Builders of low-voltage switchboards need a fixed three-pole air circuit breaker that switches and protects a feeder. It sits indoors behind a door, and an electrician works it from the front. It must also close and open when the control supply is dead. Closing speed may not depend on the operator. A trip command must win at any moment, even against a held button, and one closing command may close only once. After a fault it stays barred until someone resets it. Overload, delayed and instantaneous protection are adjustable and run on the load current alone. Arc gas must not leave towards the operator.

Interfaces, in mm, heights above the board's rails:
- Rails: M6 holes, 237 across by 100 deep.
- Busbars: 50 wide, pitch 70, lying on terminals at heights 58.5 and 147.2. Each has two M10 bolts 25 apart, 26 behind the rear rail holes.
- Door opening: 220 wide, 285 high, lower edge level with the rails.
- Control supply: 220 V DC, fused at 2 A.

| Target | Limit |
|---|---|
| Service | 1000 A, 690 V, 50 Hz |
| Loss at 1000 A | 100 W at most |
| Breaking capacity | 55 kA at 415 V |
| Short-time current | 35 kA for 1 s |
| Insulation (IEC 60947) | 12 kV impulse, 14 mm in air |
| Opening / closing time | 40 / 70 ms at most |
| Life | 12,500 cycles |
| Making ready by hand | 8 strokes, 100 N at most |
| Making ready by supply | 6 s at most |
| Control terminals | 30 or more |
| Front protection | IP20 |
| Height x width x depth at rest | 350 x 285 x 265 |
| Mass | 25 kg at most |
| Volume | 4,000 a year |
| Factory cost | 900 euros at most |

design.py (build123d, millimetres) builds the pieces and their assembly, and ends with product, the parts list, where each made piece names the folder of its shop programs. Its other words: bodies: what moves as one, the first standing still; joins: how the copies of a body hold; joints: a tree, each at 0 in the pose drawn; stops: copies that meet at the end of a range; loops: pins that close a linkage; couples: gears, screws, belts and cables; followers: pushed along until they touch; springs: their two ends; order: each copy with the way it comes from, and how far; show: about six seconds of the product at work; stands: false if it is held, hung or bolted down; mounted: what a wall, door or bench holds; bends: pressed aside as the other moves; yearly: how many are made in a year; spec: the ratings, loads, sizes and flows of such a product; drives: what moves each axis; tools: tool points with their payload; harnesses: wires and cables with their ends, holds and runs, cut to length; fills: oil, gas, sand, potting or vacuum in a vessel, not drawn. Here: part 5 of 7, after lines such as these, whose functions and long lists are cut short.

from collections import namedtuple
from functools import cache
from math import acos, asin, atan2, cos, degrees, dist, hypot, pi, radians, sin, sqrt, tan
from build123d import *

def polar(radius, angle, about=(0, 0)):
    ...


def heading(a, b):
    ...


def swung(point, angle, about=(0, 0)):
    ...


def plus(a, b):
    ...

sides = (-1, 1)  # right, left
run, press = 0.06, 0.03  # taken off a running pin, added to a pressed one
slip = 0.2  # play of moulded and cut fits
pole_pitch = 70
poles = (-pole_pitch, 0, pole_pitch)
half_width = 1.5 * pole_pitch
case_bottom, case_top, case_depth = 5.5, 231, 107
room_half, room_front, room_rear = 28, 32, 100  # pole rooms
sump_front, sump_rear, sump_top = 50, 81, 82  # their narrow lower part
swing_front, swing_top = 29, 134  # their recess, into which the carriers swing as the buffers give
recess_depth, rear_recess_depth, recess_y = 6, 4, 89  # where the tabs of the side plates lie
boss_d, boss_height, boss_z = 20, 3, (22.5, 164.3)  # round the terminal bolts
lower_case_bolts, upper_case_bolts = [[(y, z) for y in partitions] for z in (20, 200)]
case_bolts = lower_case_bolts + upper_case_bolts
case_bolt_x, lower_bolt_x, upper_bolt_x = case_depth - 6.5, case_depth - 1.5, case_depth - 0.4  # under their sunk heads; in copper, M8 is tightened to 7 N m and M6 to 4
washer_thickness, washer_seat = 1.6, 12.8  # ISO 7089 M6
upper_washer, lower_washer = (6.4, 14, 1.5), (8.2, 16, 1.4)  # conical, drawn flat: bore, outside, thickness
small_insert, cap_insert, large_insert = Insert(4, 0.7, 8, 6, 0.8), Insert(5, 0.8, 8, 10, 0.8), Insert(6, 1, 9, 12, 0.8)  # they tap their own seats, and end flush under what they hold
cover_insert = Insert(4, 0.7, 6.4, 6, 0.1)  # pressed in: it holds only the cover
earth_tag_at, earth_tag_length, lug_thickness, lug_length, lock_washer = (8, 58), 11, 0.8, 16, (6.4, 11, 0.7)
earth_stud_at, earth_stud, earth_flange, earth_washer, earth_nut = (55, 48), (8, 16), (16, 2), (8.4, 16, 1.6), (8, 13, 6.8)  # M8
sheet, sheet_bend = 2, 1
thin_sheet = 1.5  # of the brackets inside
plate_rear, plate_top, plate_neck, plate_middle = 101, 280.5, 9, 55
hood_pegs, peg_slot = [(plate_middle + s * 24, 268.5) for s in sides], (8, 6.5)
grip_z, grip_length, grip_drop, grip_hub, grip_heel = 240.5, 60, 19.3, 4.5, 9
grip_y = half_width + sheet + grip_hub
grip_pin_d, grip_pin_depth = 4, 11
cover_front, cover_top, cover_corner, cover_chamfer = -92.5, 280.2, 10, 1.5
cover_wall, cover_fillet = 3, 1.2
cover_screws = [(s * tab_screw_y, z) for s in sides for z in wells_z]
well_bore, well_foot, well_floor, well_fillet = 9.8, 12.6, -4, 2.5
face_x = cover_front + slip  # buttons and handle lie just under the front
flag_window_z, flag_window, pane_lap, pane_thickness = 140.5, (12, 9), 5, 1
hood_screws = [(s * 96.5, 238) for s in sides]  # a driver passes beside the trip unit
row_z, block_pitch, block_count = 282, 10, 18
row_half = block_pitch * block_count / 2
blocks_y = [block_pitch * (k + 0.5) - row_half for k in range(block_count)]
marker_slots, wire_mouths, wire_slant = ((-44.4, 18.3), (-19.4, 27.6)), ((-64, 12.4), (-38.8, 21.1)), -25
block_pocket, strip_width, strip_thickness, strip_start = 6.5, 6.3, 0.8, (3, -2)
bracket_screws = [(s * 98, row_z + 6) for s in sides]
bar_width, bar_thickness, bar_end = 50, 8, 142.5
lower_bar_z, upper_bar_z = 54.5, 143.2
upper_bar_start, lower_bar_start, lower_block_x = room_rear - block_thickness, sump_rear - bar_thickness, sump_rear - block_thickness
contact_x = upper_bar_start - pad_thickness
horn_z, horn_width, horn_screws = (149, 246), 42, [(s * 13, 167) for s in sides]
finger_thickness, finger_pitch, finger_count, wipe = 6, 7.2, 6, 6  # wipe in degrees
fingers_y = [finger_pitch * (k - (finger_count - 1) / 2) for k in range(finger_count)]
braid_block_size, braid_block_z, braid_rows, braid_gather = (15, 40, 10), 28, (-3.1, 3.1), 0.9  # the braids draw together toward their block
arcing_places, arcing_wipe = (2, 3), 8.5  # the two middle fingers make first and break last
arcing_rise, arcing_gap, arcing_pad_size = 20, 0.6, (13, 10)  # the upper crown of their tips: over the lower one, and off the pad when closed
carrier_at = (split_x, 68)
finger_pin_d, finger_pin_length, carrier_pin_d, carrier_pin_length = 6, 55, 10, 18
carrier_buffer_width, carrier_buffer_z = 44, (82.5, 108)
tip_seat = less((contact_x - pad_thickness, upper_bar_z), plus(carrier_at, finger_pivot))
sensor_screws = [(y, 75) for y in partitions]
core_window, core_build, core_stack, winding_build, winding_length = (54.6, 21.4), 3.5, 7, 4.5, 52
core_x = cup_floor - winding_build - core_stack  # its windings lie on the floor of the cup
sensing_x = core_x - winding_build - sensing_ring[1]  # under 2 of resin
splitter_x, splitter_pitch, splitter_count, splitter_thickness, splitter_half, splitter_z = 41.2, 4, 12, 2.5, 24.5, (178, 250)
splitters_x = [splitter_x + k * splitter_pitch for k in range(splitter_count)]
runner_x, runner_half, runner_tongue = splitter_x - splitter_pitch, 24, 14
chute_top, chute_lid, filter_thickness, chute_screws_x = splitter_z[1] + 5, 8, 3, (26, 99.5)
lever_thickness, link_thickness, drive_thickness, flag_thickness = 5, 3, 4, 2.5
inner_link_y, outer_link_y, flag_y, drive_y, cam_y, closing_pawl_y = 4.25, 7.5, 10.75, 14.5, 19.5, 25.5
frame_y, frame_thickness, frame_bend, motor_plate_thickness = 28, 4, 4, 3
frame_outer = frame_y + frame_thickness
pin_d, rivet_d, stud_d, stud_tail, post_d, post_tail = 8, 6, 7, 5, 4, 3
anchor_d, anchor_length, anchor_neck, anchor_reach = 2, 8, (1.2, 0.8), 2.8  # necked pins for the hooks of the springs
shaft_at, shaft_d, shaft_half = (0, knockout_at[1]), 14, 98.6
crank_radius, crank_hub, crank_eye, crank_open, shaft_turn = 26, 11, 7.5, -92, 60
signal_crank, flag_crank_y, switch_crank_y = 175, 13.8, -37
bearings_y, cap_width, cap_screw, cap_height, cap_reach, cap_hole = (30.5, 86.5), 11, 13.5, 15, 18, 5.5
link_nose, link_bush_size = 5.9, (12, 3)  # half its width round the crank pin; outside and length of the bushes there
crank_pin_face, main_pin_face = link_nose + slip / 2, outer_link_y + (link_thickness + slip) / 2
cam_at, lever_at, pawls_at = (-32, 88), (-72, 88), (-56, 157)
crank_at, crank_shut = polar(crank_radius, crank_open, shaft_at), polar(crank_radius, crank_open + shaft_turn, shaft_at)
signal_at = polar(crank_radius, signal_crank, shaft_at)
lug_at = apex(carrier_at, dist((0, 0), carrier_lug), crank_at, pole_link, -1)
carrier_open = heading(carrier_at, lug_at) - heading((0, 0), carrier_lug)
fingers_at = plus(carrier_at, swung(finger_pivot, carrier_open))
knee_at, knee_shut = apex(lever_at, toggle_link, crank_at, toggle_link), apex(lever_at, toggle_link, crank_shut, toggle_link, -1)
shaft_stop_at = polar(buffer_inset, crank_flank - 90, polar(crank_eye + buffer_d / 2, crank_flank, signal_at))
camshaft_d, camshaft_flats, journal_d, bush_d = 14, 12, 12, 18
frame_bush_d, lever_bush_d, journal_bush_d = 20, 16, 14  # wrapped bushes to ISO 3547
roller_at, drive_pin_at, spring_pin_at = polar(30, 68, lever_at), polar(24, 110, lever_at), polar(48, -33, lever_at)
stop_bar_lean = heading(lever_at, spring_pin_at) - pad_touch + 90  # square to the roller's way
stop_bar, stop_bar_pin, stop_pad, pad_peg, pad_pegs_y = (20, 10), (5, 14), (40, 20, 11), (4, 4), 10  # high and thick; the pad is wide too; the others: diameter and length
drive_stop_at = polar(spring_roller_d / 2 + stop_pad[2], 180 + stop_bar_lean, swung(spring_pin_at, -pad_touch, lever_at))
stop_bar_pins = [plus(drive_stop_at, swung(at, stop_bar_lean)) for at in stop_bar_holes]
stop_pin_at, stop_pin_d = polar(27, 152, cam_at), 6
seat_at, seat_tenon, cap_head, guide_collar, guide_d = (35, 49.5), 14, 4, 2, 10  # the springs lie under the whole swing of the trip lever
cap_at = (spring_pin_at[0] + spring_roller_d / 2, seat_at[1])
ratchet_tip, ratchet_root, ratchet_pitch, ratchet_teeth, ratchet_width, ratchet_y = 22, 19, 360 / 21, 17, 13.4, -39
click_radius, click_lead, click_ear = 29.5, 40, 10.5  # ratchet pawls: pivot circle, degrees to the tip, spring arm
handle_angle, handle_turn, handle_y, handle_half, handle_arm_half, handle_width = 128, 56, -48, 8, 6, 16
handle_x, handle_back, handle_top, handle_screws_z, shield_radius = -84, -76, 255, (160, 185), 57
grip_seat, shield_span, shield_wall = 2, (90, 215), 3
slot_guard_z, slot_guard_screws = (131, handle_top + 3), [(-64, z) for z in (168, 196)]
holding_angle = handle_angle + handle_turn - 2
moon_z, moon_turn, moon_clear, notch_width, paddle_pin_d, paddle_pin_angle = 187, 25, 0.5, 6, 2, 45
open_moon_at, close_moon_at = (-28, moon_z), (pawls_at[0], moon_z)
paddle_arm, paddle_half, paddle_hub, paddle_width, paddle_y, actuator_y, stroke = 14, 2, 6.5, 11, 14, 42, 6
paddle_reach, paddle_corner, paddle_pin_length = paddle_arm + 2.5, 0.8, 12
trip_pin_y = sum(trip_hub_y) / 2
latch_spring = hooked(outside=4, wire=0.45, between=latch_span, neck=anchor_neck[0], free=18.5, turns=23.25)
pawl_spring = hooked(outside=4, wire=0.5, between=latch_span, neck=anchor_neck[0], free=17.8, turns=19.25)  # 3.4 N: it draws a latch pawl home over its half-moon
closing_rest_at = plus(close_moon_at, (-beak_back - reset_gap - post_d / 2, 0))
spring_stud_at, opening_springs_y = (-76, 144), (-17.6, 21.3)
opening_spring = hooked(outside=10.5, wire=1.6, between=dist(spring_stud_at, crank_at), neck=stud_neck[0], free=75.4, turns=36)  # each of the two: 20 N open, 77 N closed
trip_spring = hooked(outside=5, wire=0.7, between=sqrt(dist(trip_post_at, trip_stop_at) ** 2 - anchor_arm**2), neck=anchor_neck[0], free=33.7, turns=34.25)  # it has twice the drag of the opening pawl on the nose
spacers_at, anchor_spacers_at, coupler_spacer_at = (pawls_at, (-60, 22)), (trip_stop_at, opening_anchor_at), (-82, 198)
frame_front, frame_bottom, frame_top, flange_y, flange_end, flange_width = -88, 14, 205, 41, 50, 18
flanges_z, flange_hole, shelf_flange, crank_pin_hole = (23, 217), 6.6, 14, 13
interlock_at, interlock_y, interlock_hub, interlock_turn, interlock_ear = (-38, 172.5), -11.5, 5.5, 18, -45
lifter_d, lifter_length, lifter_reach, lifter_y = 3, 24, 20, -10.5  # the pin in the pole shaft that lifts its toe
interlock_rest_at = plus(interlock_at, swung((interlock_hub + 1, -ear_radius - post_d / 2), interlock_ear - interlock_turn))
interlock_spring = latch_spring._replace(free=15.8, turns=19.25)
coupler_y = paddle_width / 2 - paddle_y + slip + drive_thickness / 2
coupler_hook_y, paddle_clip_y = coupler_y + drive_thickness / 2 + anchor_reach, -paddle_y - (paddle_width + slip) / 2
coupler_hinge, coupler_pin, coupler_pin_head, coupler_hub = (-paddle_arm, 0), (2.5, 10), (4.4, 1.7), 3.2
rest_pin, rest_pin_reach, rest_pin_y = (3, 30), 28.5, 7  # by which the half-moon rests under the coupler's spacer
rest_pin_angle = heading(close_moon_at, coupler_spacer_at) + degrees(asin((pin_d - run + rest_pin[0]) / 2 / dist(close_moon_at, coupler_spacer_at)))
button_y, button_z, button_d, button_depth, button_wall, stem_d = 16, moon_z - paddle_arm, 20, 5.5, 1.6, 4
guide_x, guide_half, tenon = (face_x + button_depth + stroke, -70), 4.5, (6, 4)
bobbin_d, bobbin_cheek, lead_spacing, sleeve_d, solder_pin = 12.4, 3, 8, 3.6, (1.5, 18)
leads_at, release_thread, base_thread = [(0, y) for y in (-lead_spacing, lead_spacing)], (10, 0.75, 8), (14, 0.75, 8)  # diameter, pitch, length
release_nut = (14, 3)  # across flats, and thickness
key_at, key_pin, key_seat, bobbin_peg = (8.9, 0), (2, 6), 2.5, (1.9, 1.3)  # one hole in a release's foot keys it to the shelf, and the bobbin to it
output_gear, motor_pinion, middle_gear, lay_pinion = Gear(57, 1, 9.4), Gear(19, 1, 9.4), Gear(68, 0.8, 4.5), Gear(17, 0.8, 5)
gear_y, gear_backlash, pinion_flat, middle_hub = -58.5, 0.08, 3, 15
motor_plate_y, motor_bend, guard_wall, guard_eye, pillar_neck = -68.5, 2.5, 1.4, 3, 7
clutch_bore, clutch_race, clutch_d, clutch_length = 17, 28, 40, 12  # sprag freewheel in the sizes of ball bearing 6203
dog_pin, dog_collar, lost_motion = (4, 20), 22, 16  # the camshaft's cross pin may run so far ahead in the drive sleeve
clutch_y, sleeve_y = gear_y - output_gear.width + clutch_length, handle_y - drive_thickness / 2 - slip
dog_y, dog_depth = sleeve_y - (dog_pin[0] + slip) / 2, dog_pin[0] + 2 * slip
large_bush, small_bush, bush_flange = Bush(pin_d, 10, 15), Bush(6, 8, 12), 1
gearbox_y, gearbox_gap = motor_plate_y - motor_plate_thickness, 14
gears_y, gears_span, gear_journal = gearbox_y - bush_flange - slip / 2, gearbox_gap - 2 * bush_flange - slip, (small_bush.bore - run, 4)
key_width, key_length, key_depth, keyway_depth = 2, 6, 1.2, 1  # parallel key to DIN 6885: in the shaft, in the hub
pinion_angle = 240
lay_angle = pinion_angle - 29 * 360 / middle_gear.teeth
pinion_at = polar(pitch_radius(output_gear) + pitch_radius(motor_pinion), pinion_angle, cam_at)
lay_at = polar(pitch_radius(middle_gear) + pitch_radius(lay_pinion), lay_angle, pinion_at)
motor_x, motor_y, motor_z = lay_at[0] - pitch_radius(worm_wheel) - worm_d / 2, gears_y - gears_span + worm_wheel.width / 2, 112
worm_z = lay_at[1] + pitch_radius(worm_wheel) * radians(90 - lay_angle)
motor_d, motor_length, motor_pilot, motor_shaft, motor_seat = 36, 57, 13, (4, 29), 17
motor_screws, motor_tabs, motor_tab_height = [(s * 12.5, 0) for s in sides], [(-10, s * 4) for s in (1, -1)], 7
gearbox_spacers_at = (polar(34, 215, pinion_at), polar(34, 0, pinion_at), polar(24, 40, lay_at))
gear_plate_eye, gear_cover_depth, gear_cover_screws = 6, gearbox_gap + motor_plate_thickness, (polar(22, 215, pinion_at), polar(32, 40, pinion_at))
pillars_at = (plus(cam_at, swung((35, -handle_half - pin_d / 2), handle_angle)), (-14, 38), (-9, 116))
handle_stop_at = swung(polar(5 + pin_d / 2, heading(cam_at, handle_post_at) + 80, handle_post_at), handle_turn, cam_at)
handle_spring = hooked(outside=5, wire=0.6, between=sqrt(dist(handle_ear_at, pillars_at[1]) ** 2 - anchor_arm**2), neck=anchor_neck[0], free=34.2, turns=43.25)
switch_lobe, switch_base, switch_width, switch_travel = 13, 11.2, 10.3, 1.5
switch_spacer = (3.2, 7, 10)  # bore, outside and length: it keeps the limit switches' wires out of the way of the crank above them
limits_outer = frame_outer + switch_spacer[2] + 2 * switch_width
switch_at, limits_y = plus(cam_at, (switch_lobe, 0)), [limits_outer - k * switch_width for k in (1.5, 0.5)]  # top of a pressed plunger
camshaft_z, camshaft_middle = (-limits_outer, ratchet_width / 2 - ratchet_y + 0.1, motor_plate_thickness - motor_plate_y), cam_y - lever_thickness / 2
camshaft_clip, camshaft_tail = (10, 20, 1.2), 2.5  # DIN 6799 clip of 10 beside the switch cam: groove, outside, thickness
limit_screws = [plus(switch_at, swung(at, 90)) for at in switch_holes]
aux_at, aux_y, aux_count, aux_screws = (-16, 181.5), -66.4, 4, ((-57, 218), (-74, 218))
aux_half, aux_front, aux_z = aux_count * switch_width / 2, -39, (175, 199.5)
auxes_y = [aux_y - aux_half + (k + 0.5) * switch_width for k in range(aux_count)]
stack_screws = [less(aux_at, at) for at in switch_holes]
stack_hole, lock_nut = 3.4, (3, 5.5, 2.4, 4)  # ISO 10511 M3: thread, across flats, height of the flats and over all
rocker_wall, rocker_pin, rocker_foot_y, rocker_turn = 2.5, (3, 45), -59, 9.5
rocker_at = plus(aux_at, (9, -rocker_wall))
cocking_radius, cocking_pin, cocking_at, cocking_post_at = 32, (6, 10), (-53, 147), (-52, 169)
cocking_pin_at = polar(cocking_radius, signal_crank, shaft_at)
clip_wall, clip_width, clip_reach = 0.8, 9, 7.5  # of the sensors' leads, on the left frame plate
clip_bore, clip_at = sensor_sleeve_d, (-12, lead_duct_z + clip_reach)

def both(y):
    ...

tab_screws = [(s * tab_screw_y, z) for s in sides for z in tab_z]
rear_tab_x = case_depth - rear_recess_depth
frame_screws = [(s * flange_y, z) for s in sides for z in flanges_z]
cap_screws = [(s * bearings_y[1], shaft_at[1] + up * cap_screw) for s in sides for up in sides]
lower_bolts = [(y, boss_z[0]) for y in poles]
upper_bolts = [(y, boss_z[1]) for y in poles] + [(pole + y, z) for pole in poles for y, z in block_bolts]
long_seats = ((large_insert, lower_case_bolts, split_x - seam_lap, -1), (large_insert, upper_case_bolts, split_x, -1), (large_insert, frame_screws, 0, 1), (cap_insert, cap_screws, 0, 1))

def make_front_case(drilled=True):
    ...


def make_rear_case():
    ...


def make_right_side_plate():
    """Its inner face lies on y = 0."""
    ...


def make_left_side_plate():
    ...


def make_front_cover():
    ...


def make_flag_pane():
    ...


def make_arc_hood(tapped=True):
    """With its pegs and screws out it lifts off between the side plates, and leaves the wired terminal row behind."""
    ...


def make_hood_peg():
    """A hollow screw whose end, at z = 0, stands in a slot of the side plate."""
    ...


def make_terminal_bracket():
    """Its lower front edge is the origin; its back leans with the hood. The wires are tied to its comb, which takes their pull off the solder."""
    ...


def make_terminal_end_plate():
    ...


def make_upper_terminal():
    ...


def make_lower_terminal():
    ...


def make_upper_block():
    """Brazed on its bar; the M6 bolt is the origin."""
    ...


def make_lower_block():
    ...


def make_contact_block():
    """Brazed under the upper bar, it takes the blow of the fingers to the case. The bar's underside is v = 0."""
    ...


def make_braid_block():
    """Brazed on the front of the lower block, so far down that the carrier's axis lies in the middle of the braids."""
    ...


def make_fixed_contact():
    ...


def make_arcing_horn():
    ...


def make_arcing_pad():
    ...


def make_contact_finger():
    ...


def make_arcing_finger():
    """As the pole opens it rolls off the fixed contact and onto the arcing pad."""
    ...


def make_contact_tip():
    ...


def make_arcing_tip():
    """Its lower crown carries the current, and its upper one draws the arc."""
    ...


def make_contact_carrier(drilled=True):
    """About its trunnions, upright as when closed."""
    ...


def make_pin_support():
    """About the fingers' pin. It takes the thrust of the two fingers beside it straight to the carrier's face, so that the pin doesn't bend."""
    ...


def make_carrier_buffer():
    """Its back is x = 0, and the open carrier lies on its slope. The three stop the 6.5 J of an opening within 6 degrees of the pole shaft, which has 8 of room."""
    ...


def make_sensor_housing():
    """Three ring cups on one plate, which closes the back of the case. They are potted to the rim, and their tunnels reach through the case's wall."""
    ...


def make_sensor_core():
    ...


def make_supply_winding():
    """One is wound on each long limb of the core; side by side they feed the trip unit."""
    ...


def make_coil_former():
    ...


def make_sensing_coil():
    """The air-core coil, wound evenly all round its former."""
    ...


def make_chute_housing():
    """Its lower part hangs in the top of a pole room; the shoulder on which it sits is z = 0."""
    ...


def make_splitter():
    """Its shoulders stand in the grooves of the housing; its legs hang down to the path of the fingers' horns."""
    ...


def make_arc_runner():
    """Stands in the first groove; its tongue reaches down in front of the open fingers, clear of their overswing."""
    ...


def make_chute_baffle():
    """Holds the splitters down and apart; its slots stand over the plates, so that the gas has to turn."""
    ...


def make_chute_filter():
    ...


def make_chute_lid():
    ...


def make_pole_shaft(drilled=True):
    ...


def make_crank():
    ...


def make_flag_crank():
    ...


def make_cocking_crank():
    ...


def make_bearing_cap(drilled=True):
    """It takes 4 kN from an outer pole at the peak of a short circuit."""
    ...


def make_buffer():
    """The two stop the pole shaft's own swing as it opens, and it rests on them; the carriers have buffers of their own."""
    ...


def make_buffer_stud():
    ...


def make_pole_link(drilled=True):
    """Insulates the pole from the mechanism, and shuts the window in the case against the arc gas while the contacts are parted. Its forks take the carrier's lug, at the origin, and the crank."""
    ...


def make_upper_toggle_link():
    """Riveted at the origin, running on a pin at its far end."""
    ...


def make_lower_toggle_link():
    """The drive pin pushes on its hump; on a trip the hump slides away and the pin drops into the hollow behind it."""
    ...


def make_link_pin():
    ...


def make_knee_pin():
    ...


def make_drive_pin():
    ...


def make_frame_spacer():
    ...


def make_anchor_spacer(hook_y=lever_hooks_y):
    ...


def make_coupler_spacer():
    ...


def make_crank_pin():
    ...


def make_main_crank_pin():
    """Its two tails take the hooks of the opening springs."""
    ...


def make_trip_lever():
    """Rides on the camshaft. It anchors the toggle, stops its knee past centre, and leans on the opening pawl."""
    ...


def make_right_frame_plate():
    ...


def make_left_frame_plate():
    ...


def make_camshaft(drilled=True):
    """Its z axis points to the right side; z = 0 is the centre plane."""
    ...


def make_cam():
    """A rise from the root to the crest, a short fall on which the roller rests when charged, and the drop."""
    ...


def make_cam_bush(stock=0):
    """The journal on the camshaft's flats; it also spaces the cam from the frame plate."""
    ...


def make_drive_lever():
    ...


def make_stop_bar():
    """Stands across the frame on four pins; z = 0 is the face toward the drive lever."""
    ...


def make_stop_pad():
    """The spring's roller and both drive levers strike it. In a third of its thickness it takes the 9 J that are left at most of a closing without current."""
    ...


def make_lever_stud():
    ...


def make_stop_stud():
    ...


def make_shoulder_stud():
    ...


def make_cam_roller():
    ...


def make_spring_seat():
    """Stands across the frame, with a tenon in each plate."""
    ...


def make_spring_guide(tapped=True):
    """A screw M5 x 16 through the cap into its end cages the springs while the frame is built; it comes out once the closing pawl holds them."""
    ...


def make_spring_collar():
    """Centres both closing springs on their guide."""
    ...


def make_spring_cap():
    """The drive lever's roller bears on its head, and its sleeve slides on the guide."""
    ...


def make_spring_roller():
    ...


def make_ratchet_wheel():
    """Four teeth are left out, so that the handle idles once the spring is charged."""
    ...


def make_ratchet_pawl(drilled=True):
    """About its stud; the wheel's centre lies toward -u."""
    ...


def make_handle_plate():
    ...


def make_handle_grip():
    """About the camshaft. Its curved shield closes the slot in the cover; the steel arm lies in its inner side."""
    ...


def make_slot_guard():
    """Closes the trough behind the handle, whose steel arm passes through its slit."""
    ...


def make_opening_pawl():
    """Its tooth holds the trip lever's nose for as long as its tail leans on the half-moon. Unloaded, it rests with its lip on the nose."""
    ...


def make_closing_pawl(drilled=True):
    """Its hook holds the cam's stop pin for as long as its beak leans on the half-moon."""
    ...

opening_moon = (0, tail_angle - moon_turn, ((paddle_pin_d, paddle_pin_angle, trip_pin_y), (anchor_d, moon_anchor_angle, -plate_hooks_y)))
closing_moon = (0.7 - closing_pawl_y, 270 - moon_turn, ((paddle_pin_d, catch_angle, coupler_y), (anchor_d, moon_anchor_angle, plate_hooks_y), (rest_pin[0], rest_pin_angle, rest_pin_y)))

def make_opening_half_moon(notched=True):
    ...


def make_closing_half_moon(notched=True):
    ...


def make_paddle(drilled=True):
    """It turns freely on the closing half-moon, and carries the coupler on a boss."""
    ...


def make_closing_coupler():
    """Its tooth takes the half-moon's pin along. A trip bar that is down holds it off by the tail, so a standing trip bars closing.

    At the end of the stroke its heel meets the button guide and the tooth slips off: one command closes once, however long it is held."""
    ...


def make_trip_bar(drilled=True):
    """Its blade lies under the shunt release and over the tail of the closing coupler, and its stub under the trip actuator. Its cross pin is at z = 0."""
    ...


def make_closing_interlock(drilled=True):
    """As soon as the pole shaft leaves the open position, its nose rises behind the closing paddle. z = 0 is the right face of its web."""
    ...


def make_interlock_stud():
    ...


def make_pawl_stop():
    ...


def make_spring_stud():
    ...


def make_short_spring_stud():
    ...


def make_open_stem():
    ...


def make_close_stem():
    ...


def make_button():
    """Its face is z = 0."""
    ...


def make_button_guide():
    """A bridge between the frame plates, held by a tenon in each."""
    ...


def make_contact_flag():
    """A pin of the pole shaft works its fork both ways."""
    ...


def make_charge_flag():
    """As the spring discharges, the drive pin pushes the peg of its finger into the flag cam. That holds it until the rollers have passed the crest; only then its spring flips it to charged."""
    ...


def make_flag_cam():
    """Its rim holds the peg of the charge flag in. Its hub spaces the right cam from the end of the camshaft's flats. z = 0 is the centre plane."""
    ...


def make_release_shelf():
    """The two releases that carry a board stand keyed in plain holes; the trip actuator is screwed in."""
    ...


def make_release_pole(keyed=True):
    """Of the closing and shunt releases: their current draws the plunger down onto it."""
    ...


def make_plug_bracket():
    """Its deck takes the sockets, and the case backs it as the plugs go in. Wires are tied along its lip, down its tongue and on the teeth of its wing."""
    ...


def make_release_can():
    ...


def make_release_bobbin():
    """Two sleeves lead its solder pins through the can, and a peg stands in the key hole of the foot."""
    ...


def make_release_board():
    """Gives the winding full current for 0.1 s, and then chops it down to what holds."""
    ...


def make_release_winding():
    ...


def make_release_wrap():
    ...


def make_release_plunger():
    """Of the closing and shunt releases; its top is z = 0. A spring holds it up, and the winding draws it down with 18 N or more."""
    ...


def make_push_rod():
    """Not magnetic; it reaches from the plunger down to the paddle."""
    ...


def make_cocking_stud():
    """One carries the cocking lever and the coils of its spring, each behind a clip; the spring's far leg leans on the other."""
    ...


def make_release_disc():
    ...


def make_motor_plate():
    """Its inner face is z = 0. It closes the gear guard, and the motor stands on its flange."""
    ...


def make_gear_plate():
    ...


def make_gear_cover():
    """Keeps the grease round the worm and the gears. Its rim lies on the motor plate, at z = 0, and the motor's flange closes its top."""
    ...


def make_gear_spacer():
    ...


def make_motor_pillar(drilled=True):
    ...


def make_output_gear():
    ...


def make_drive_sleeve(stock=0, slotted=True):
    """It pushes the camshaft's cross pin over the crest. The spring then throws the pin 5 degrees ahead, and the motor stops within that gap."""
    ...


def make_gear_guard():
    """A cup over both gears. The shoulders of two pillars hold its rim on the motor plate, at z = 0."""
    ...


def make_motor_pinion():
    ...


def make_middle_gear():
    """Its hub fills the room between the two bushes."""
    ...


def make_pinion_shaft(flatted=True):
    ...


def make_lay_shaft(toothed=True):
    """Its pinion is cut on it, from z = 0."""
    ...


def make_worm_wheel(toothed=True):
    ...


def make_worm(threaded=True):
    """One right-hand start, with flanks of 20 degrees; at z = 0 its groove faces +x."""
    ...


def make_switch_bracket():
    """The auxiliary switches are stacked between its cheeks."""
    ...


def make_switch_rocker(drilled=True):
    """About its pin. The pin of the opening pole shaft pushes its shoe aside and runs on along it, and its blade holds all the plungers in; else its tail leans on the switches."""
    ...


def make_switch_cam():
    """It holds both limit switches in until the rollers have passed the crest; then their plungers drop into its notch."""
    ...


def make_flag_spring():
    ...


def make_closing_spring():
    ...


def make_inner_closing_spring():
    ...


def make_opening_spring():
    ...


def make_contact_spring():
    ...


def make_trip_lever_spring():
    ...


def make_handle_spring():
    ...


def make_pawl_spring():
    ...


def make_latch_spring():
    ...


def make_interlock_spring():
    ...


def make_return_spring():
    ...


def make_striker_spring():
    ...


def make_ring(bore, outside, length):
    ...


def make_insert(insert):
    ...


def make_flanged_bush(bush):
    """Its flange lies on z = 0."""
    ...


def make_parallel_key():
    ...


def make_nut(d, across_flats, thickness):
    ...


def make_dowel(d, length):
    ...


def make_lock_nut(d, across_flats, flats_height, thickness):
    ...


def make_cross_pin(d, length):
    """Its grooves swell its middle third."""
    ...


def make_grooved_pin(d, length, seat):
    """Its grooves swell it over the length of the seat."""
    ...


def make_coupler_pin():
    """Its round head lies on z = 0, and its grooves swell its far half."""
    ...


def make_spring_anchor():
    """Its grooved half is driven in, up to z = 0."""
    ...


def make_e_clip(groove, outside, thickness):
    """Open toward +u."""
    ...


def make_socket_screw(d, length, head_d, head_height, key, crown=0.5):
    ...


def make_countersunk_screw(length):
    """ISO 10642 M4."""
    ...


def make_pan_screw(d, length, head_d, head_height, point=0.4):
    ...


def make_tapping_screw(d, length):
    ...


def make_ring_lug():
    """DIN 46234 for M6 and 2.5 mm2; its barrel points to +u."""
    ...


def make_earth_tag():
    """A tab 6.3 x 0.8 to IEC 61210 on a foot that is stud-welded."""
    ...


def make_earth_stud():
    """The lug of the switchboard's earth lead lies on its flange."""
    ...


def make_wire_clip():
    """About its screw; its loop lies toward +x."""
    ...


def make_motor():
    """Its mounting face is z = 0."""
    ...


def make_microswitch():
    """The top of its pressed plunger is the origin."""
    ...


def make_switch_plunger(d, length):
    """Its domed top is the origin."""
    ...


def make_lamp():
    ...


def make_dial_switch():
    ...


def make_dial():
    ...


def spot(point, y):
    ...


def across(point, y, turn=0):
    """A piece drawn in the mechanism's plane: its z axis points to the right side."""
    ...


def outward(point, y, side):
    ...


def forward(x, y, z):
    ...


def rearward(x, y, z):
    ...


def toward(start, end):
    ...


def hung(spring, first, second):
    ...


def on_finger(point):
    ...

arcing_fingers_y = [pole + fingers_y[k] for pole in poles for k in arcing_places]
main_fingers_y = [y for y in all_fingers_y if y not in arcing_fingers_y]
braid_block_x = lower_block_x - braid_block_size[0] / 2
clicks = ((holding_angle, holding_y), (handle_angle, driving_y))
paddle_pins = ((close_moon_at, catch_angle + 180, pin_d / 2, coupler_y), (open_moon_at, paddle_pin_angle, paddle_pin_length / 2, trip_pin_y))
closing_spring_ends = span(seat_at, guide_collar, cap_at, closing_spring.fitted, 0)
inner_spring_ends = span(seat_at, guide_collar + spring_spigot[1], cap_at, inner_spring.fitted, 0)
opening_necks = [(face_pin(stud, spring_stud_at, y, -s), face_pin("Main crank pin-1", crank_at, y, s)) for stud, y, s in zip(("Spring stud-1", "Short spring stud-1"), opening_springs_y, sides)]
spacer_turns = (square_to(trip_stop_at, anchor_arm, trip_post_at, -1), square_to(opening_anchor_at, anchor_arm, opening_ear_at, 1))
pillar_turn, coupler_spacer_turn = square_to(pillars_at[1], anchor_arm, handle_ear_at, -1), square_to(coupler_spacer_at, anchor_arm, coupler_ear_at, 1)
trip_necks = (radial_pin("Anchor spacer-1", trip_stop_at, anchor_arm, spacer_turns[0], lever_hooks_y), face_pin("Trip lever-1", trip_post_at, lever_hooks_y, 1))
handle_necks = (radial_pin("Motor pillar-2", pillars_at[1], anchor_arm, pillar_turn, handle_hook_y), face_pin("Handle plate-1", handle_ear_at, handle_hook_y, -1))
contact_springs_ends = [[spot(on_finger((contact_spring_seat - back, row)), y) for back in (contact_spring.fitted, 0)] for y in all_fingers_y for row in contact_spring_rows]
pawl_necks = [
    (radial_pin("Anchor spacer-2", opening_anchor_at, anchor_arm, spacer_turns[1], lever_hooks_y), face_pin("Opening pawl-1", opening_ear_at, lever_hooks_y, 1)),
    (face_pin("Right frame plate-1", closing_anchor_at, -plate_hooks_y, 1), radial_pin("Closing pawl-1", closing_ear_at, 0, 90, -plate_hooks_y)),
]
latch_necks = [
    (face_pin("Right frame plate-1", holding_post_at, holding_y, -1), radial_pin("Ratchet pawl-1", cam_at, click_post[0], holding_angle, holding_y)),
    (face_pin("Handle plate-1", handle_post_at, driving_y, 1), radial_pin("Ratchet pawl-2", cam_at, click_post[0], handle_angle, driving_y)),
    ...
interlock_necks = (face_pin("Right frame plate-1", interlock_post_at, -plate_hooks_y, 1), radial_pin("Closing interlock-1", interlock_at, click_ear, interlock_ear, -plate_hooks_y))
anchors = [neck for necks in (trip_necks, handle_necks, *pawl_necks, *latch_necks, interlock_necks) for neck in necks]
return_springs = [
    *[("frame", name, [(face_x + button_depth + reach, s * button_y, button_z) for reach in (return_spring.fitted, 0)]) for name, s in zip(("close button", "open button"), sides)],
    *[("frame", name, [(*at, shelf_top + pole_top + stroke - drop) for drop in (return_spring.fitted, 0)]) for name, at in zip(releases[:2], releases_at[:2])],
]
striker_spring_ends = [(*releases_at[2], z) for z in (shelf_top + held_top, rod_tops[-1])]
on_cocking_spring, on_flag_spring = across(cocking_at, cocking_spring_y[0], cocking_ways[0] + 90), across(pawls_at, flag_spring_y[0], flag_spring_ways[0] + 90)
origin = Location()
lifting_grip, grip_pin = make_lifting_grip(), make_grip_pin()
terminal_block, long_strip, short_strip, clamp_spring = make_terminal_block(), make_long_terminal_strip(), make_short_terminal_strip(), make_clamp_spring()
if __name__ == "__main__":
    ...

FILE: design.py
    upper_terminal, lower_terminal, upper_block, lower_block = make_upper_terminal(), make_lower_terminal(), make_upper_block(), make_lower_block()
    fixed_contact, arcing_horn, arcing_pad, carrier = make_fixed_contact(), make_arcing_horn(), make_arcing_pad(), make_contact_carrier()
    finger, contact_tip, finger_spring = make_contact_finger(), make_contact_tip(), make_contact_spring()
    arcing_finger, arcing_tip = make_arcing_finger(), make_arcing_tip()
    sensor_core, supply_winding, sensing_coil = make_sensor_core(), make_supply_winding(), make_sensing_coil()
    chute_housing, splitter, arc_runner, baffle, mesh, lid = make_chute_housing(), make_splitter(), make_arc_runner(), make_chute_baffle(), make_chute_filter(), make_chute_lid()
    crank, bearing_cap, link, carrier_pin, crank_pin = make_crank(), make_bearing_cap(), make_pole_link(), make_dowel(carrier_pin_d, carrier_pin_length), make_crank_pin()
    lower_link, upper_link, spacer, drive_pin = make_lower_toggle_link(), make_upper_toggle_link(), make_frame_spacer(), make_drive_pin()
    cam, cam_bush, drive_lever, roller = make_cam(), make_cam_bush(), make_drive_lever(), make_cam_roller()
    buffer, buffer_stud, bar_pin = make_buffer(), make_buffer_stud(), make_grooved_pin(*stop_bar_pin, stop_bar_pin[1] / 2)
    hood_peg, long_case_bolt, switch_sleeve = make_hood_peg(), make_socket_screw(6, 55, 10, 6, 5), make_ring(*switch_spacer)
    on_stop_bar = Pos(spot(drive_stop_at, 0)) * Rot(Y=-stop_bar_lean)
    lever_stud, pawl_stop, shoulder_stud, anchor, anchor_spacer = make_lever_stud(), make_pawl_stop(), make_shoulder_stud(), make_spring_anchor(), make_anchor_spacer()
    ratchet_pawl, pillar, hooked_spring, seated_spring = make_ratchet_pawl(), make_motor_pillar(), make_latch_spring(), make_return_spring()
    release_pole, release_can, bobbin, winding, plunger, disc = make_release_pole(), make_release_can(), make_release_bobbin(), make_release_winding(), make_release_plunger(), make_release_disc()
    microswitch, switch_plunger, lamp, dial_switch, dial = make_microswitch(), make_switch_plunger(4, 5), make_lamp(), make_dial_switch(), make_dial()
    insert_m4, insert_m5, insert_m6, pressed_insert = make_insert(small_insert), make_insert(cap_insert), make_insert(large_insert), make_insert(cover_insert)
    pin_support, carrier_buffer, link_bush = make_pin_support(), make_carrier_buffer(), make_ring(pin_d, *link_bush_size)
    finger_pin, paddle_pin, pin_clip, stem_clip = make_dowel(finger_pin_d, finger_pin_length), make_grooved_pin(paddle_pin_d, paddle_pin_length, 10), make_e_clip(6, 12, 0.7), make_e_clip(3.2, 7, 0.6)
    case_bolt, frame_bolt, socket_screw = make_socket_screw(6, 45, 10, 6, 5), make_socket_screw(6, 16, 10, 6, 5), make_socket_screw(4, 10, 7, 4, 3)
    upper_bolt, lower_bolt = make_socket_screw(6, 16, 10.5, 3.3, 4, 2.7), make_socket_screw(8, 35, 14, 4.4, 5, 3.7)
    upper_cone, lower_cone, toothed_washer = make_ring(*upper_washer), make_ring(*lower_washer), make_ring(*lock_washer)
    ring_lug, earth_tag, coil_former, stack_nut = make_ring_lug(), make_earth_tag(), make_coil_former(), make_lock_nut(*lock_nut)
    sunk_screw, cover_screw, switch_screw = make_countersunk_screw(8), make_pan_screw(4, 10, 8, 3.1), make_pan_screw(3, 35, 5.6, 2.4)
    case_screw, chute_screw, small_screw, board_screw = make_tapping_screw(3.5, 13), make_tapping_screw(3.5, 45), make_tapping_screw(2.9, 9.5), make_tapping_screw(2.9, 19)
    grip_screw, guard_screw, horn_screw, shelf_screw = make_pan_screw(4, 6, 8, 3.1), make_pan_screw(4, 5, 8, 3.1), make_countersunk_screw(10), make_socket_screw(4, 10, 7.6, 2.2, 2.5, 1.8)

    contact_block, braid_block, release_wrap = make_contact_block(), make_braid_block(), make_release_wrap()
    release_key, pole_nut, cocking_stud = make_grooved_pin(*key_pin, key_seat), make_nut(release_thread[0], *release_nut), make_cocking_stud()
    pawl_pull, opening_pull = make_pawl_spring(), make_opening_spring()
    button, push_rod, economiser, lead_pin = make_button(), make_push_rod(), make_release_board(), make_dowel(*solder_pin)
    journal_bush, case_washer = make_ring(journal_d + 0.04, journal_bush_d + press, drive_thickness), make_ring(6.4, 12, washer_thickness)
    frame_bush, gear_bush, gear_spacer = make_ring(bush_d, frame_bush_d + press, frame_thickness), make_flanged_bush(small_bush), make_gear_spacer()
    bearing_screw, motor_screw, stack_screw = make_socket_screw(5, 25, 8.5, 5, 4), make_pan_screw(3, 6, 5.6, 2.4), make_socket_screw(3, 50, 5.5, 3, 2.5)
    block_faces = [y + block_pitch / 2 for y in blocks_y]
    strip_faces = [y - block_pocket + strip_width for y in block_faces]

    assembly = Compound(children=[
        origin * make_rear_case(),  # Rear case-1
        origin * make_front_case(),  # Front case-1
        *[forward(mouth, y, z) * insert_m6 for _, places, mouth, _ in long_seats[:2] for y, z in places],  # Insert M6
        *[rearward(0, y, z) * insert_m6 for y, z in frame_screws],  # Insert M6
        *[forward(rear_tab_x, y, z) * insert_m4 for y, z in tab_screws],  # Insert M4
        *[rearward(recess_depth, y, z) * insert_m4 for y, z in tab_screws],  # Insert M4
        *[rearward(0, y, z) * pressed_insert for y, z in cover_screws],  # Cover insert
        *[rearward(0, y, z) * insert_m5 for y, z in cap_screws],  # Insert M5
        *[rearward(case_bolt_x, y, z) * long_case_bolt for y, z in lower_case_bolts],  # Long case bolt
        *[rearward(case_bolt_x, y, z) * case_bolt for y, z in upper_case_bolts],  # Case bolt
        *[forward(case_bolt_x, y, z) * case_washer for y, z in case_bolts],  # Case washer
        Pos(0, -half_width, 0) * make_right_side_plate(),  # Right side plate-1
        Pos(0, half_width, 0) * make_left_side_plate(),  # Left side plate-1
        *[rearward(rear_tab_x + sheet, y, z) * sunk_screw for y, z in tab_screws],  # Tab screw
        *[forward(recess_depth - sheet, y, z) * sunk_screw for y, z in tab_screws],  # Tab screw
        *[Location((plate_middle, s * grip_y, grip_z), (0, 0, 90 + s * 90)) * lifting_grip for s in sides],  # Lifting grip
        *[place(plate_middle + end * (grip_length / 2 - grip_pin_depth), s * grip_y, grip_z) * grip_pin for s in sides for end, place in zip(sides, (forward, rearward))],  # Grip pin
        origin * make_front_cover(),  # Front cover-1
        rearward(cover_front + cover_wall, 0, flag_window_z) * make_flag_pane(),  # Flag pane-1
        *[forward(well_floor, y, z) * cover_screw for y, z in cover_screws],  # Cover screw
        origin * make_arc_hood(),  # Arc hood-1
        *[forward(0, y, z) * case_screw for y, z in hood_screws],  # Hood screw
        *[outward(at, s * (half_width + sheet), s) * hood_peg for s in sides for at in hood_pegs],  # Hood peg
        Pos(0, 0, row_z) * make_terminal_bracket(),  # Terminal bracket-1
        *[forward(3, y, z) * small_screw for y, z in bracket_screws],  # Bracket screw
        *[across((0, row_z), y) * terminal_block for y in block_faces],  # Terminal block
        across((0, row_z), row_half + 1.5) * make_terminal_end_plate(),  # Terminal end plate-1
        *[across((0, row_z), y) * long_strip for y in strip_faces],  # Long terminal strip
        *[across((0, row_z), y) * short_strip for y in strip_faces],  # Short terminal strip
        *[across(plus((0, row_z), mouth), y, wire_slant) * clamp_spring for y in strip_faces for mouth in wire_mouths],  # Clamp spring
        *[Pos(upper_bar_start, y, upper_bar_z) * upper_terminal for y in poles],  # Upper terminal
        *[Pos(lower_bar_start, y, lower_bar_z) * lower_terminal for y in poles],  # Lower terminal
        *[forward(room_rear, y, boss_z[1]) * upper_block for y in poles],  # Upper block
        *[forward(sump_rear, y, boss_z[0]) * lower_block for y in poles],  # Lower block
        *[rearward(upper_bolt_x, y, z) * upper_bolt for y, z in upper_bolts[:3]],  # Upper terminal bolt
        *[forward(upper_bolt_x, y, z) * upper_cone for y, z in upper_bolts],  # Upper conical washer
        *[rearward(lower_bolt_x, y, z) * lower_bolt for y, z in lower_bolts],  # Lower terminal bolt
        *[forward(lower_bolt_x, y, z) * lower_cone for y, z in lower_bolts],  # Lower conical washer
        *[forward(room_rear, y, upper_bar_z - bar_thickness / 2) * contact_block for y in poles],  # Contact block
        *[rearward(upper_bolt_x, y, z) * upper_bolt for y, z in upper_bolts[3:]],  # Block bolt
        *[Pos(braid_block_x, y, braid_block_z) * braid_block for y in poles],  # Braid block
        *[rearward(contact_x, y, upper_bar_z) * fixed_contact for y in poles],  # Fixed contact
        *[rearward(contact_x, y, boss_z[1]) * arcing_horn for y in poles],  # Arcing horn
        *[forward(contact_x, y, upper_bar_z + arcing_rise) * arcing_pad for y in poles],  # Arcing pad
        *[forward(contact_x, pole + y, z) * horn_screw for pole in poles for y, z in horn_screws],  # Horn screw
        *[across(carrier_at, y, carrier_open) * carrier for y in poles],  # Contact carrier
        *[across(fingers_at, y, carrier_open) * finger for y in main_fingers_y],  # Contact finger
        *[across(fingers_at, y, carrier_open) * arcing_finger for y in arcing_fingers_y],  # Arcing finger
        *[across(on_finger(swung(tip_seat, -wipe)), y, carrier_open - wipe) * contact_tip for y in main_fingers_y],  # Contact tip
        *[across(on_finger(swung(tip_seat, -arcing_wipe)), y, carrier_open - arcing_wipe) * arcing_tip for y in arcing_fingers_y],  # Arcing tip
        *[toward(*ends) * finger_spring for ends in contact_springs_ends],  # Contact spring
        *[across(fingers_at, y + finger_pin_length / 2) * finger_pin for y in poles],  # Finger pin
        *[across(fingers_at, pole + y + finger_pitch / 2, carrier_open) * pin_support for pole in poles for y in fingers_y[:-1]],  # Pin support
        *[Pos(swing_front, y, sum(carrier_buffer_z) / 2) * carrier_buffer for y in poles],  # Carrier buffer
        origin * make_sensor_housing(),  # Sensor housing-1
        *[rearward(case_depth, y, z) * case_screw for y, z in sensor_screws],  # Sensor screw
        *[rearward(core_x, y, lower_bar_z) * sensor_core for y in poles],  # Sensor core
        *[across((core_x + core_stack / 2, lower_bar_z + s * (core_window[1] + core_build) / 2), y) * supply_winding for y in poles for s in sides],  # Supply winding
        *[rearward(sensing_x, y, lower_bar_z) * coil_former for y in poles],  # Coil former
        *[rearward(sensing_x, y, lower_bar_z) * sensing_coil for y in poles],  # Sensing coil
        *[Pos(0, y, case_top) * chute_housing for y in poles],  # Chute housing
        *[rearward(x, y, splitter_z[0]) * splitter for y in poles for x in splitters_x],  # Splitter
        *[rearward(runner_x, y, splitter_z[0]) * arc_runner for y in poles],  # Arc runner
        *[Pos(0, y, splitter_z[1]) * baffle for y in poles],  # Chute baffle
        *[Pos(0, y, chute_top) * mesh for y in poles],  # Chute filter
        *[Pos(0, y, chute_top) * lid for y in poles],  # Chute lid
        *[Pos(x, y, chute_top + chute_lid) * chute_screw for y in poles for x in chute_screws_x],  # Chute screw
        across(shaft_at, 0) * make_pole_shaft(),  # Pole shaft-1
        *[across(shaft_at, y, crank_open) * crank for y in poles],  # Crank
        across(shaft_at, switch_crank_y, signal_crank) * crank,  # Crank
        across(shaft_at, flag_crank_y, signal_crank) * make_flag_crank(),  # Flag crank-1
        across(shaft_at, -switch_crank_y, signal_crank) * make_cocking_crank(),  # Cocking crank-1
        outward(cocking_pin_at, -switch_crank_y - lever_thickness / 2, 1) * make_grooved_pin(*cocking_pin, lever_thickness),  # Cocking pin-1
        across(signal_at, flag_crank_y + link_thickness / 2) * make_grooved_pin(pin_d, 6, link_thickness),  # Flag pin-1
        across(signal_at, switch_crank_y + lever_thickness / 2) * make_grooved_pin(pin_d, 30, lever_thickness),  # Switch pin-1
        *[across(shaft_at, s * bearings_y[1]) * bearing_cap for s in sides],  # Bearing cap
        *[forward(-cap_height, y, z) * bearing_screw for y, z in cap_screws],  # Cap screw
        forward(lifter_length - lifter_reach, lifter_y, shaft_at[1]) * make_grooved_pin(lifter_d, lifter_length, 10),  # Lifter pin-1
        *[across(lug_at, y, heading(lug_at, crank_at)) * link for y in poles],  # Pole link
        *[outward(crank_at, y + s * link_nose, -s) * link_bush for y in poles for s in sides],  # Link bush
        *[across(lug_at, y + carrier_pin_length / 2) * carrier_pin for y in poles],  # Carrier pin
        across(lever_at, 0) * make_link_pin(),  # Link pin-1
        *[outward(crank_at, s * pole_pitch, s) * crank_pin for s in sides],  # Crank pin
        across(crank_at, 0) * make_main_crank_pin(),  # Main crank pin-1
        *[outward(crank_at, s * (pole_pitch + crank_pin_face), s) * pin_clip for s in sides],  # Pin clip
        across(crank_at, -main_pin_face) * pin_clip,  # Pin clip
        across(open_moon_at, frame_y - slip, -90) * pin_clip,  # Pin clip
        across(close_moon_at, paddle_clip_y, -90) * pin_clip,  # Pin clip
        across(cam_at, 0) * make_trip_lever(),  # Trip lever-1
        across(cam_at, lever_thickness / 2) * make_ring(camshaft_d, lever_bush_d + press, lever_thickness),  # Lever bush-1
        *[across(lever_at, s * inner_link_y, heading(lever_at, knee_at)) * lower_link for s in sides],  # Lower toggle link
        *[across(knee_at, s * outer_link_y, heading(knee_at, crank_at)) * upper_link for s in sides],  # Upper toggle link
        across(knee_at, 0) * make_knee_pin(),  # Knee pin-1
        Pos(0, -frame_y, 0) * make_right_frame_plate(),  # Right frame plate-1
        Pos(0, frame_y, 0) * make_left_frame_plate(),  # Left frame plate-1
        *[across(at, 0) * spacer for at in spacers_at],  # Frame spacer
        *[across(at, 0, turn) * anchor_spacer for at, turn in zip(anchor_spacers_at, spacer_turns)],  # Anchor spacer
        across(coupler_spacer_at, 0, coupler_spacer_turn) * make_coupler_spacer(),  # Coupler spacer-1
        *[forward(-frame_thickness - (lock_washer[2] + lug_thickness) * (z == flanges_z[0]), y, z) * frame_bolt for y, z in frame_screws],  # Frame bolt
        *[forward(-frame_thickness, y, flanges_z[0]) * toothed_washer for y in both(flange_y)],  # Toothed washer
        *[forward(-frame_thickness - lock_washer[2], s * flange_y, flanges_z[0]) * Rot(0, 0, 90 + s * 90) * ring_lug for s in sides],  # Earth lug
        *[outward(earth_tag_at, s * half_width, -s) * earth_tag for s in sides],  # Earth tag
        outward(earth_stud_at, half_width + sheet, 1) * make_earth_stud(),  # Earth stud-1
        outward(earth_stud_at, half_width + sheet + earth_flange[1], 1) * make_ring(*earth_washer),  # Earth washer-1
        outward(earth_stud_at, half_width + sheet + earth_flange[1] + earth_washer[2], 1) * make_nut(*earth_nut),  # Earth nut-1
        outward(clip_at, frame_outer, 1) * Rot(0, 0, 90) * make_wire_clip(),  # Wire clip-1
        outward(clip_at, frame_outer + 2 * clip_wall, 1) * guard_screw,  # Clip screw-1
        across(cam_at, 0) * make_camshaft(),  # Camshaft-1
        *[across(cam_at, s * cam_y) * cam for s in sides],  # Cam
        *[outward(cam_at, s * (cam_y + lever_thickness / 2), s) * cam_bush for s in sides],  # Cam bush
        *[outward(cam_at, s * frame_y, s) * frame_bush for s in sides],  # Frame bush
        across(stop_pin_at, lever_thickness / 2 - cam_y) * make_dowel(stop_pin_d, 10),  # Cam stop pin-1
        *[across(lever_at, s * drive_y) * drive_lever for s in sides],  # Drive lever
        *[across(at, 0) * drive_pin for at in (drive_pin_at, spring_pin_at)],  # Drive pin
        *[outward(lever_at, s * frame_y, -s) * lever_stud for s in sides],  # Lever stud
        *[outward(roller_at, s * (drive_y + drive_thickness / 2), s) * shoulder_stud for s in sides],  # Shoulder stud
        *[across(roller_at, s * (cam_y - slip)) * roller for s in sides],  # Cam roller
        on_stop_bar * rearward(0, 0, 0) * make_stop_bar(),  # Stop bar-1
        on_stop_bar * rearward(0, 0, 0) * make_stop_pad(),  # Stop pad-1
        *[outward(at, s * (frame_outer - stop_bar_pin[1]), s) * bar_pin for s in sides for at in stop_bar_pins],  # Stop bar pin
        rearward(*spot(seat_at, 0)) * make_spring_seat(),  # Spring seat-1
        forward(*spot(seat_at, 0)) * make_spring_guide(),  # Spring guide-1
        forward(*spot(seat_at, 0)) * make_spring_collar(),  # Spring collar-1
        rearward(*spot(cap_at, 0)) * make_spring_cap(),  # Spring cap-1
        across(spring_pin_at, 0) * make_spring_roller(),  # Spring roller-1
        toward(*closing_spring_ends) * make_closing_spring(),  # Closing spring-1
        toward(*inner_spring_ends) * make_inner_closing_spring(),  # Inner closing spring-1
        *[hung(opening_spring, *necks) * opening_pull for necks in opening_necks],  # Opening spring
        hung(trip_spring, *trip_necks) * make_trip_lever_spring(),  # Trip lever spring-1
        hung(handle_spring, *handle_necks) * make_handle_spring(),  # Handle spring-1
        *[hung(pawl_spring, *necks) * pawl_pull for necks in pawl_necks],  # Pawl spring
        *[hung(latch_spring, *necks) * hooked_spring for necks in latch_necks],  # Latch spring
        *[toward(*ends) * seated_spring for _, _, ends in return_springs],  # Return spring
        toward(*striker_spring_ends) * make_striker_spring(),  # Striker spring-1
        outward(spring_stud_at, -frame_y, 1) * make_spring_stud(),  # Spring stud-1
        outward(spring_stud_at, frame_y, -1) * make_short_spring_stud(),  # Short spring stud-1
        *[Location(Plane(neck.at, z_dir=neck.way).offset(-anchor_reach)) * anchor for neck in anchors],  # Spring anchor
        *[outward(at, -frame_y, 1) * pawl_stop for at in (closing_rest_at, interlock_rest_at)],  # Pawl stop
        across(interlock_at, interlock_y - drive_thickness / 2) * make_closing_interlock(),  # Closing interlock-1
        outward(interlock_at, -frame_y, 1) * make_interlock_stud(),  # Interlock stud-1
        hung(interlock_spring, *interlock_necks) * make_interlock_spring(),  # Interlock spring-1
        across(handle_stop_at, -frame_outer) * make_stop_stud(),  # Stop stud-1
        *[outward(shaft_stop_at, s * frame_outer, s) * buffer_stud for s in sides],  # Buffer stud
        *[outward(shaft_stop_at, s * frame_outer, s) * buffer for s in sides],  # Buffer
        across(pawls_at, 0) * make_opening_pawl(),  # Opening pawl-1
        across(pawls_at, -closing_pawl_y) * make_closing_pawl(),  # Closing pawl-1
        across(open_moon_at, 0, opening_moon[1]) * make_opening_half_moon(),  # Opening half-moon-1
        across(close_moon_at, 0, closing_moon[1]) * make_closing_half_moon(),  # Closing half-moon-1
        across(close_moon_at, -paddle_y) * make_paddle(),  # Paddle-1
        across(open_moon_at, trip_pin_y) * make_trip_bar(),  # Trip bar-1
        *[toward(spot(polar(reach, angle, at), y), spot(at, y)) * paddle_pin for at, angle, reach, y in paddle_pins],  # Paddle pin
        toward(spot(polar(rest_pin_reach - rest_pin[1], rest_pin_angle, close_moon_at), rest_pin_y), spot(close_moon_at, rest_pin_y)) * make_grooved_pin(*rest_pin, pin_d),  # Rest pin-1
        across(close_moon_at, coupler_y) * make_closing_coupler(),  # Closing coupler-1
        outward(plus(close_moon_at, coupler_hinge), coupler_y + drive_thickness / 2 + slip, 1) * make_coupler_pin(),  # Coupler pin-1
        Pos(0, 0, button_z) * make_button_guide(),  # Button guide-1
        rearward(face_x, -button_y, button_z) * button,  # Close button-1
        rearward(face_x + button_wall, -button_y, button_z) * make_close_stem(),  # Close stem-1
        rearward(face_x, button_y, button_z) * button,  # Open button-1
        rearward(face_x + button_wall, button_y, button_z) * make_open_stem(),  # Open stem-1
        *[rearward(guide_x[1], s * button_y, button_z) * Rot(0, 0, -90) * stem_clip for s in sides],  # Stem clip
        across(pawls_at, 0) * make_contact_flag(),  # Contact flag-1
        across(pawls_at, 0) * make_charge_flag(),  # Charge flag-1
        on_flag_spring * make_flag_spring(),  # Flag spring-1

        across(cam_at, 0) * make_flag_cam(),  # Flag cam-1
        across(cam_at, ratchet_y) * make_ratchet_wheel(),  # Ratchet wheel-1
        *[across(polar(click_radius, angle, cam_at), y, angle) * ratchet_pawl for angle, y in clicks],  # Ratchet pawl
        across(polar(click_radius, holding_angle, cam_at), -frame_outer) * shoulder_stud,  # Shoulder stud
        outward(polar(click_radius, handle_angle, cam_at), handle_y + drive_thickness / 2, 1) * shoulder_stud,  # Shoulder stud
        across(cam_at, handle_y) * make_handle_plate(),  # Handle plate-1
        *[across(cam_at, y) * journal_bush for y in (handle_y + drive_thickness / 2, motor_plate_y)],  # Journal bush
        across(cam_at, handle_y) * make_handle_grip(),  # Handle grip-1
        *[across((handle_x, z), handle_y - drive_thickness / 2 - grip_seat) * grip_screw for z in handle_screws_z],  # Grip screw
        origin * make_slot_guard(),  # Slot guard-1
        *[across(at, -frame_outer - thin_sheet) * guard_screw for at in slot_guard_screws],  # Guard screw
        *[across(at, -frame_outer, pillar_turn) * pillar for at in pillars_at],  # Motor pillar
        across((0, 0), motor_plate_y) * make_motor_plate(),  # Motor plate-1
        across(cam_at, motor_plate_y) * make_gear_guard(),  # Gear guard-1
        *[across(at, gearbox_y) * socket_screw for at in pillars_at],  # Pillar screw
        Pos(motor_x, motor_y, motor_z) * make_motor(),  # Motor-1
        Pos(motor_x, motor_y, motor_z - motor_shaft[1]) * make_dowel(motor_shaft[0], motor_shaft[1] + motor_length - 0.1),  # Motor shaft-1
        *[Location((*plus((motor_x, motor_y), at), motor_z - motor_plate_thickness), (180, 0, 0)) * motor_screw for at in motor_screws],  # Motor screw
        Pos(motor_x, motor_y, worm_z) * make_worm(),  # Worm-1
        across(lay_at, gears_y - lay_pinion.width, lay_angle) * make_worm_wheel(),  # Worm wheel-1
        across(lay_at, gears_y, lay_angle) * make_lay_shaft(),  # Lay shaft-1
        across(polar(pin_d / 2 - key_depth, lay_angle, lay_at), motor_y, lay_angle) * make_parallel_key(),  # Parallel key-1
        across(pinion_at, gears_y, pinion_angle) * make_middle_gear(),  # Middle gear-1
        across(pinion_at, gear_y, pinion_angle) * make_pinion_shaft(),  # Pinion shaft-1
        across(pinion_at, gearbox_y) * make_flanged_bush(large_bush),  # Pinion bush-1
        across(lay_at, gearbox_y) * gear_bush,  # Gear bush
        *[outward(at, gearbox_y - gearbox_gap, 1) * gear_bush for at in (lay_at, pinion_at)],  # Gear bush
        *[across(at, gearbox_y - gearbox_gap / 2) * gear_spacer for at in gearbox_spacers_at],  # Gear spacer
        across((0, 0), gearbox_y - gearbox_gap) * make_gear_plate(),  # Gear plate-1
        across((0, 0), gearbox_y) * make_gear_cover(),  # Gear cover-1
        *[across(at, gearbox_y - gear_cover_depth - guard_wall) * motor_screw for at in gear_cover_screws],  # Gear cover screw
        across(pinion_at, gear_y, pinion_angle) * make_motor_pinion(),  # Motor pinion-1
        across(cam_at, gear_y, pinion_angle) * make_output_gear(),  # Output gear-1
        across(cam_at, clutch_y) * make_ring(clutch_race + run, clutch_d, clutch_length),  # Freewheel-1
        across(cam_at, clutch_y) * make_ring(clutch_bore, clutch_race, clutch_length),  # Freewheel hub-1
        across(cam_at, sleeve_y) * make_drive_sleeve(),  # Drive sleeve-1
        Pos(spot(cam_at, dog_y)) * make_cross_pin(*dog_pin),  # Dog pin-1
        outward(cam_at, (frame_outer + limits_outer) / 2, 1) * make_switch_cam(),  # Switch cam-1
        outward(cam_at, -camshaft_z[0], 1) * make_e_clip(*camshaft_clip),  # Camshaft clip-1
        *[across(switch_at, y, 90) * microswitch for y in limits_y],  # Limit switch
        *[forward(switch_at[0] - switch_travel, y, switch_at[1]) * switch_plunger for y in limits_y],  # Limit switch plunger
        *[outward(at, frame_outer, 1) * switch_sleeve for at in limit_screws],  # Switch spacer
        *[outward(at, limits_outer, 1) * switch_screw for at in limit_screws],  # Switch screw
        origin * make_switch_bracket(),  # Switch bracket-1
        *[across(aux_at, y, 180) * microswitch for y in auxes_y],  # Auxiliary switch
        *[Location(spot(aux_at, y), (180, 0, 0)) * switch_plunger for y in auxes_y],  # Auxiliary plunger
        *[outward(at, aux_y - aux_half - thin_sheet, -1) * stack_screw for at in stack_screws],  # Stack screw
        *[outward(at, aux_y + aux_half + thin_sheet, 1) * stack_nut for at in stack_screws],  # Stack nut
        Pos(spot(rocker_at, aux_y)) * make_switch_rocker(),  # Switch rocker-1
        across(rocker_at, aux_y + rocker_pin[1] / 2) * make_dowel(*rocker_pin),  # Rocker pin-1
        *[forward(-thin_sheet, y, z) * case_screw for y, z in aux_screws],  # Auxiliary screw
        Pos(0, 0, frame_top) * make_release_shelf(),  # Release shelf-1
        origin * make_plug_bracket(),  # Plug bracket-1
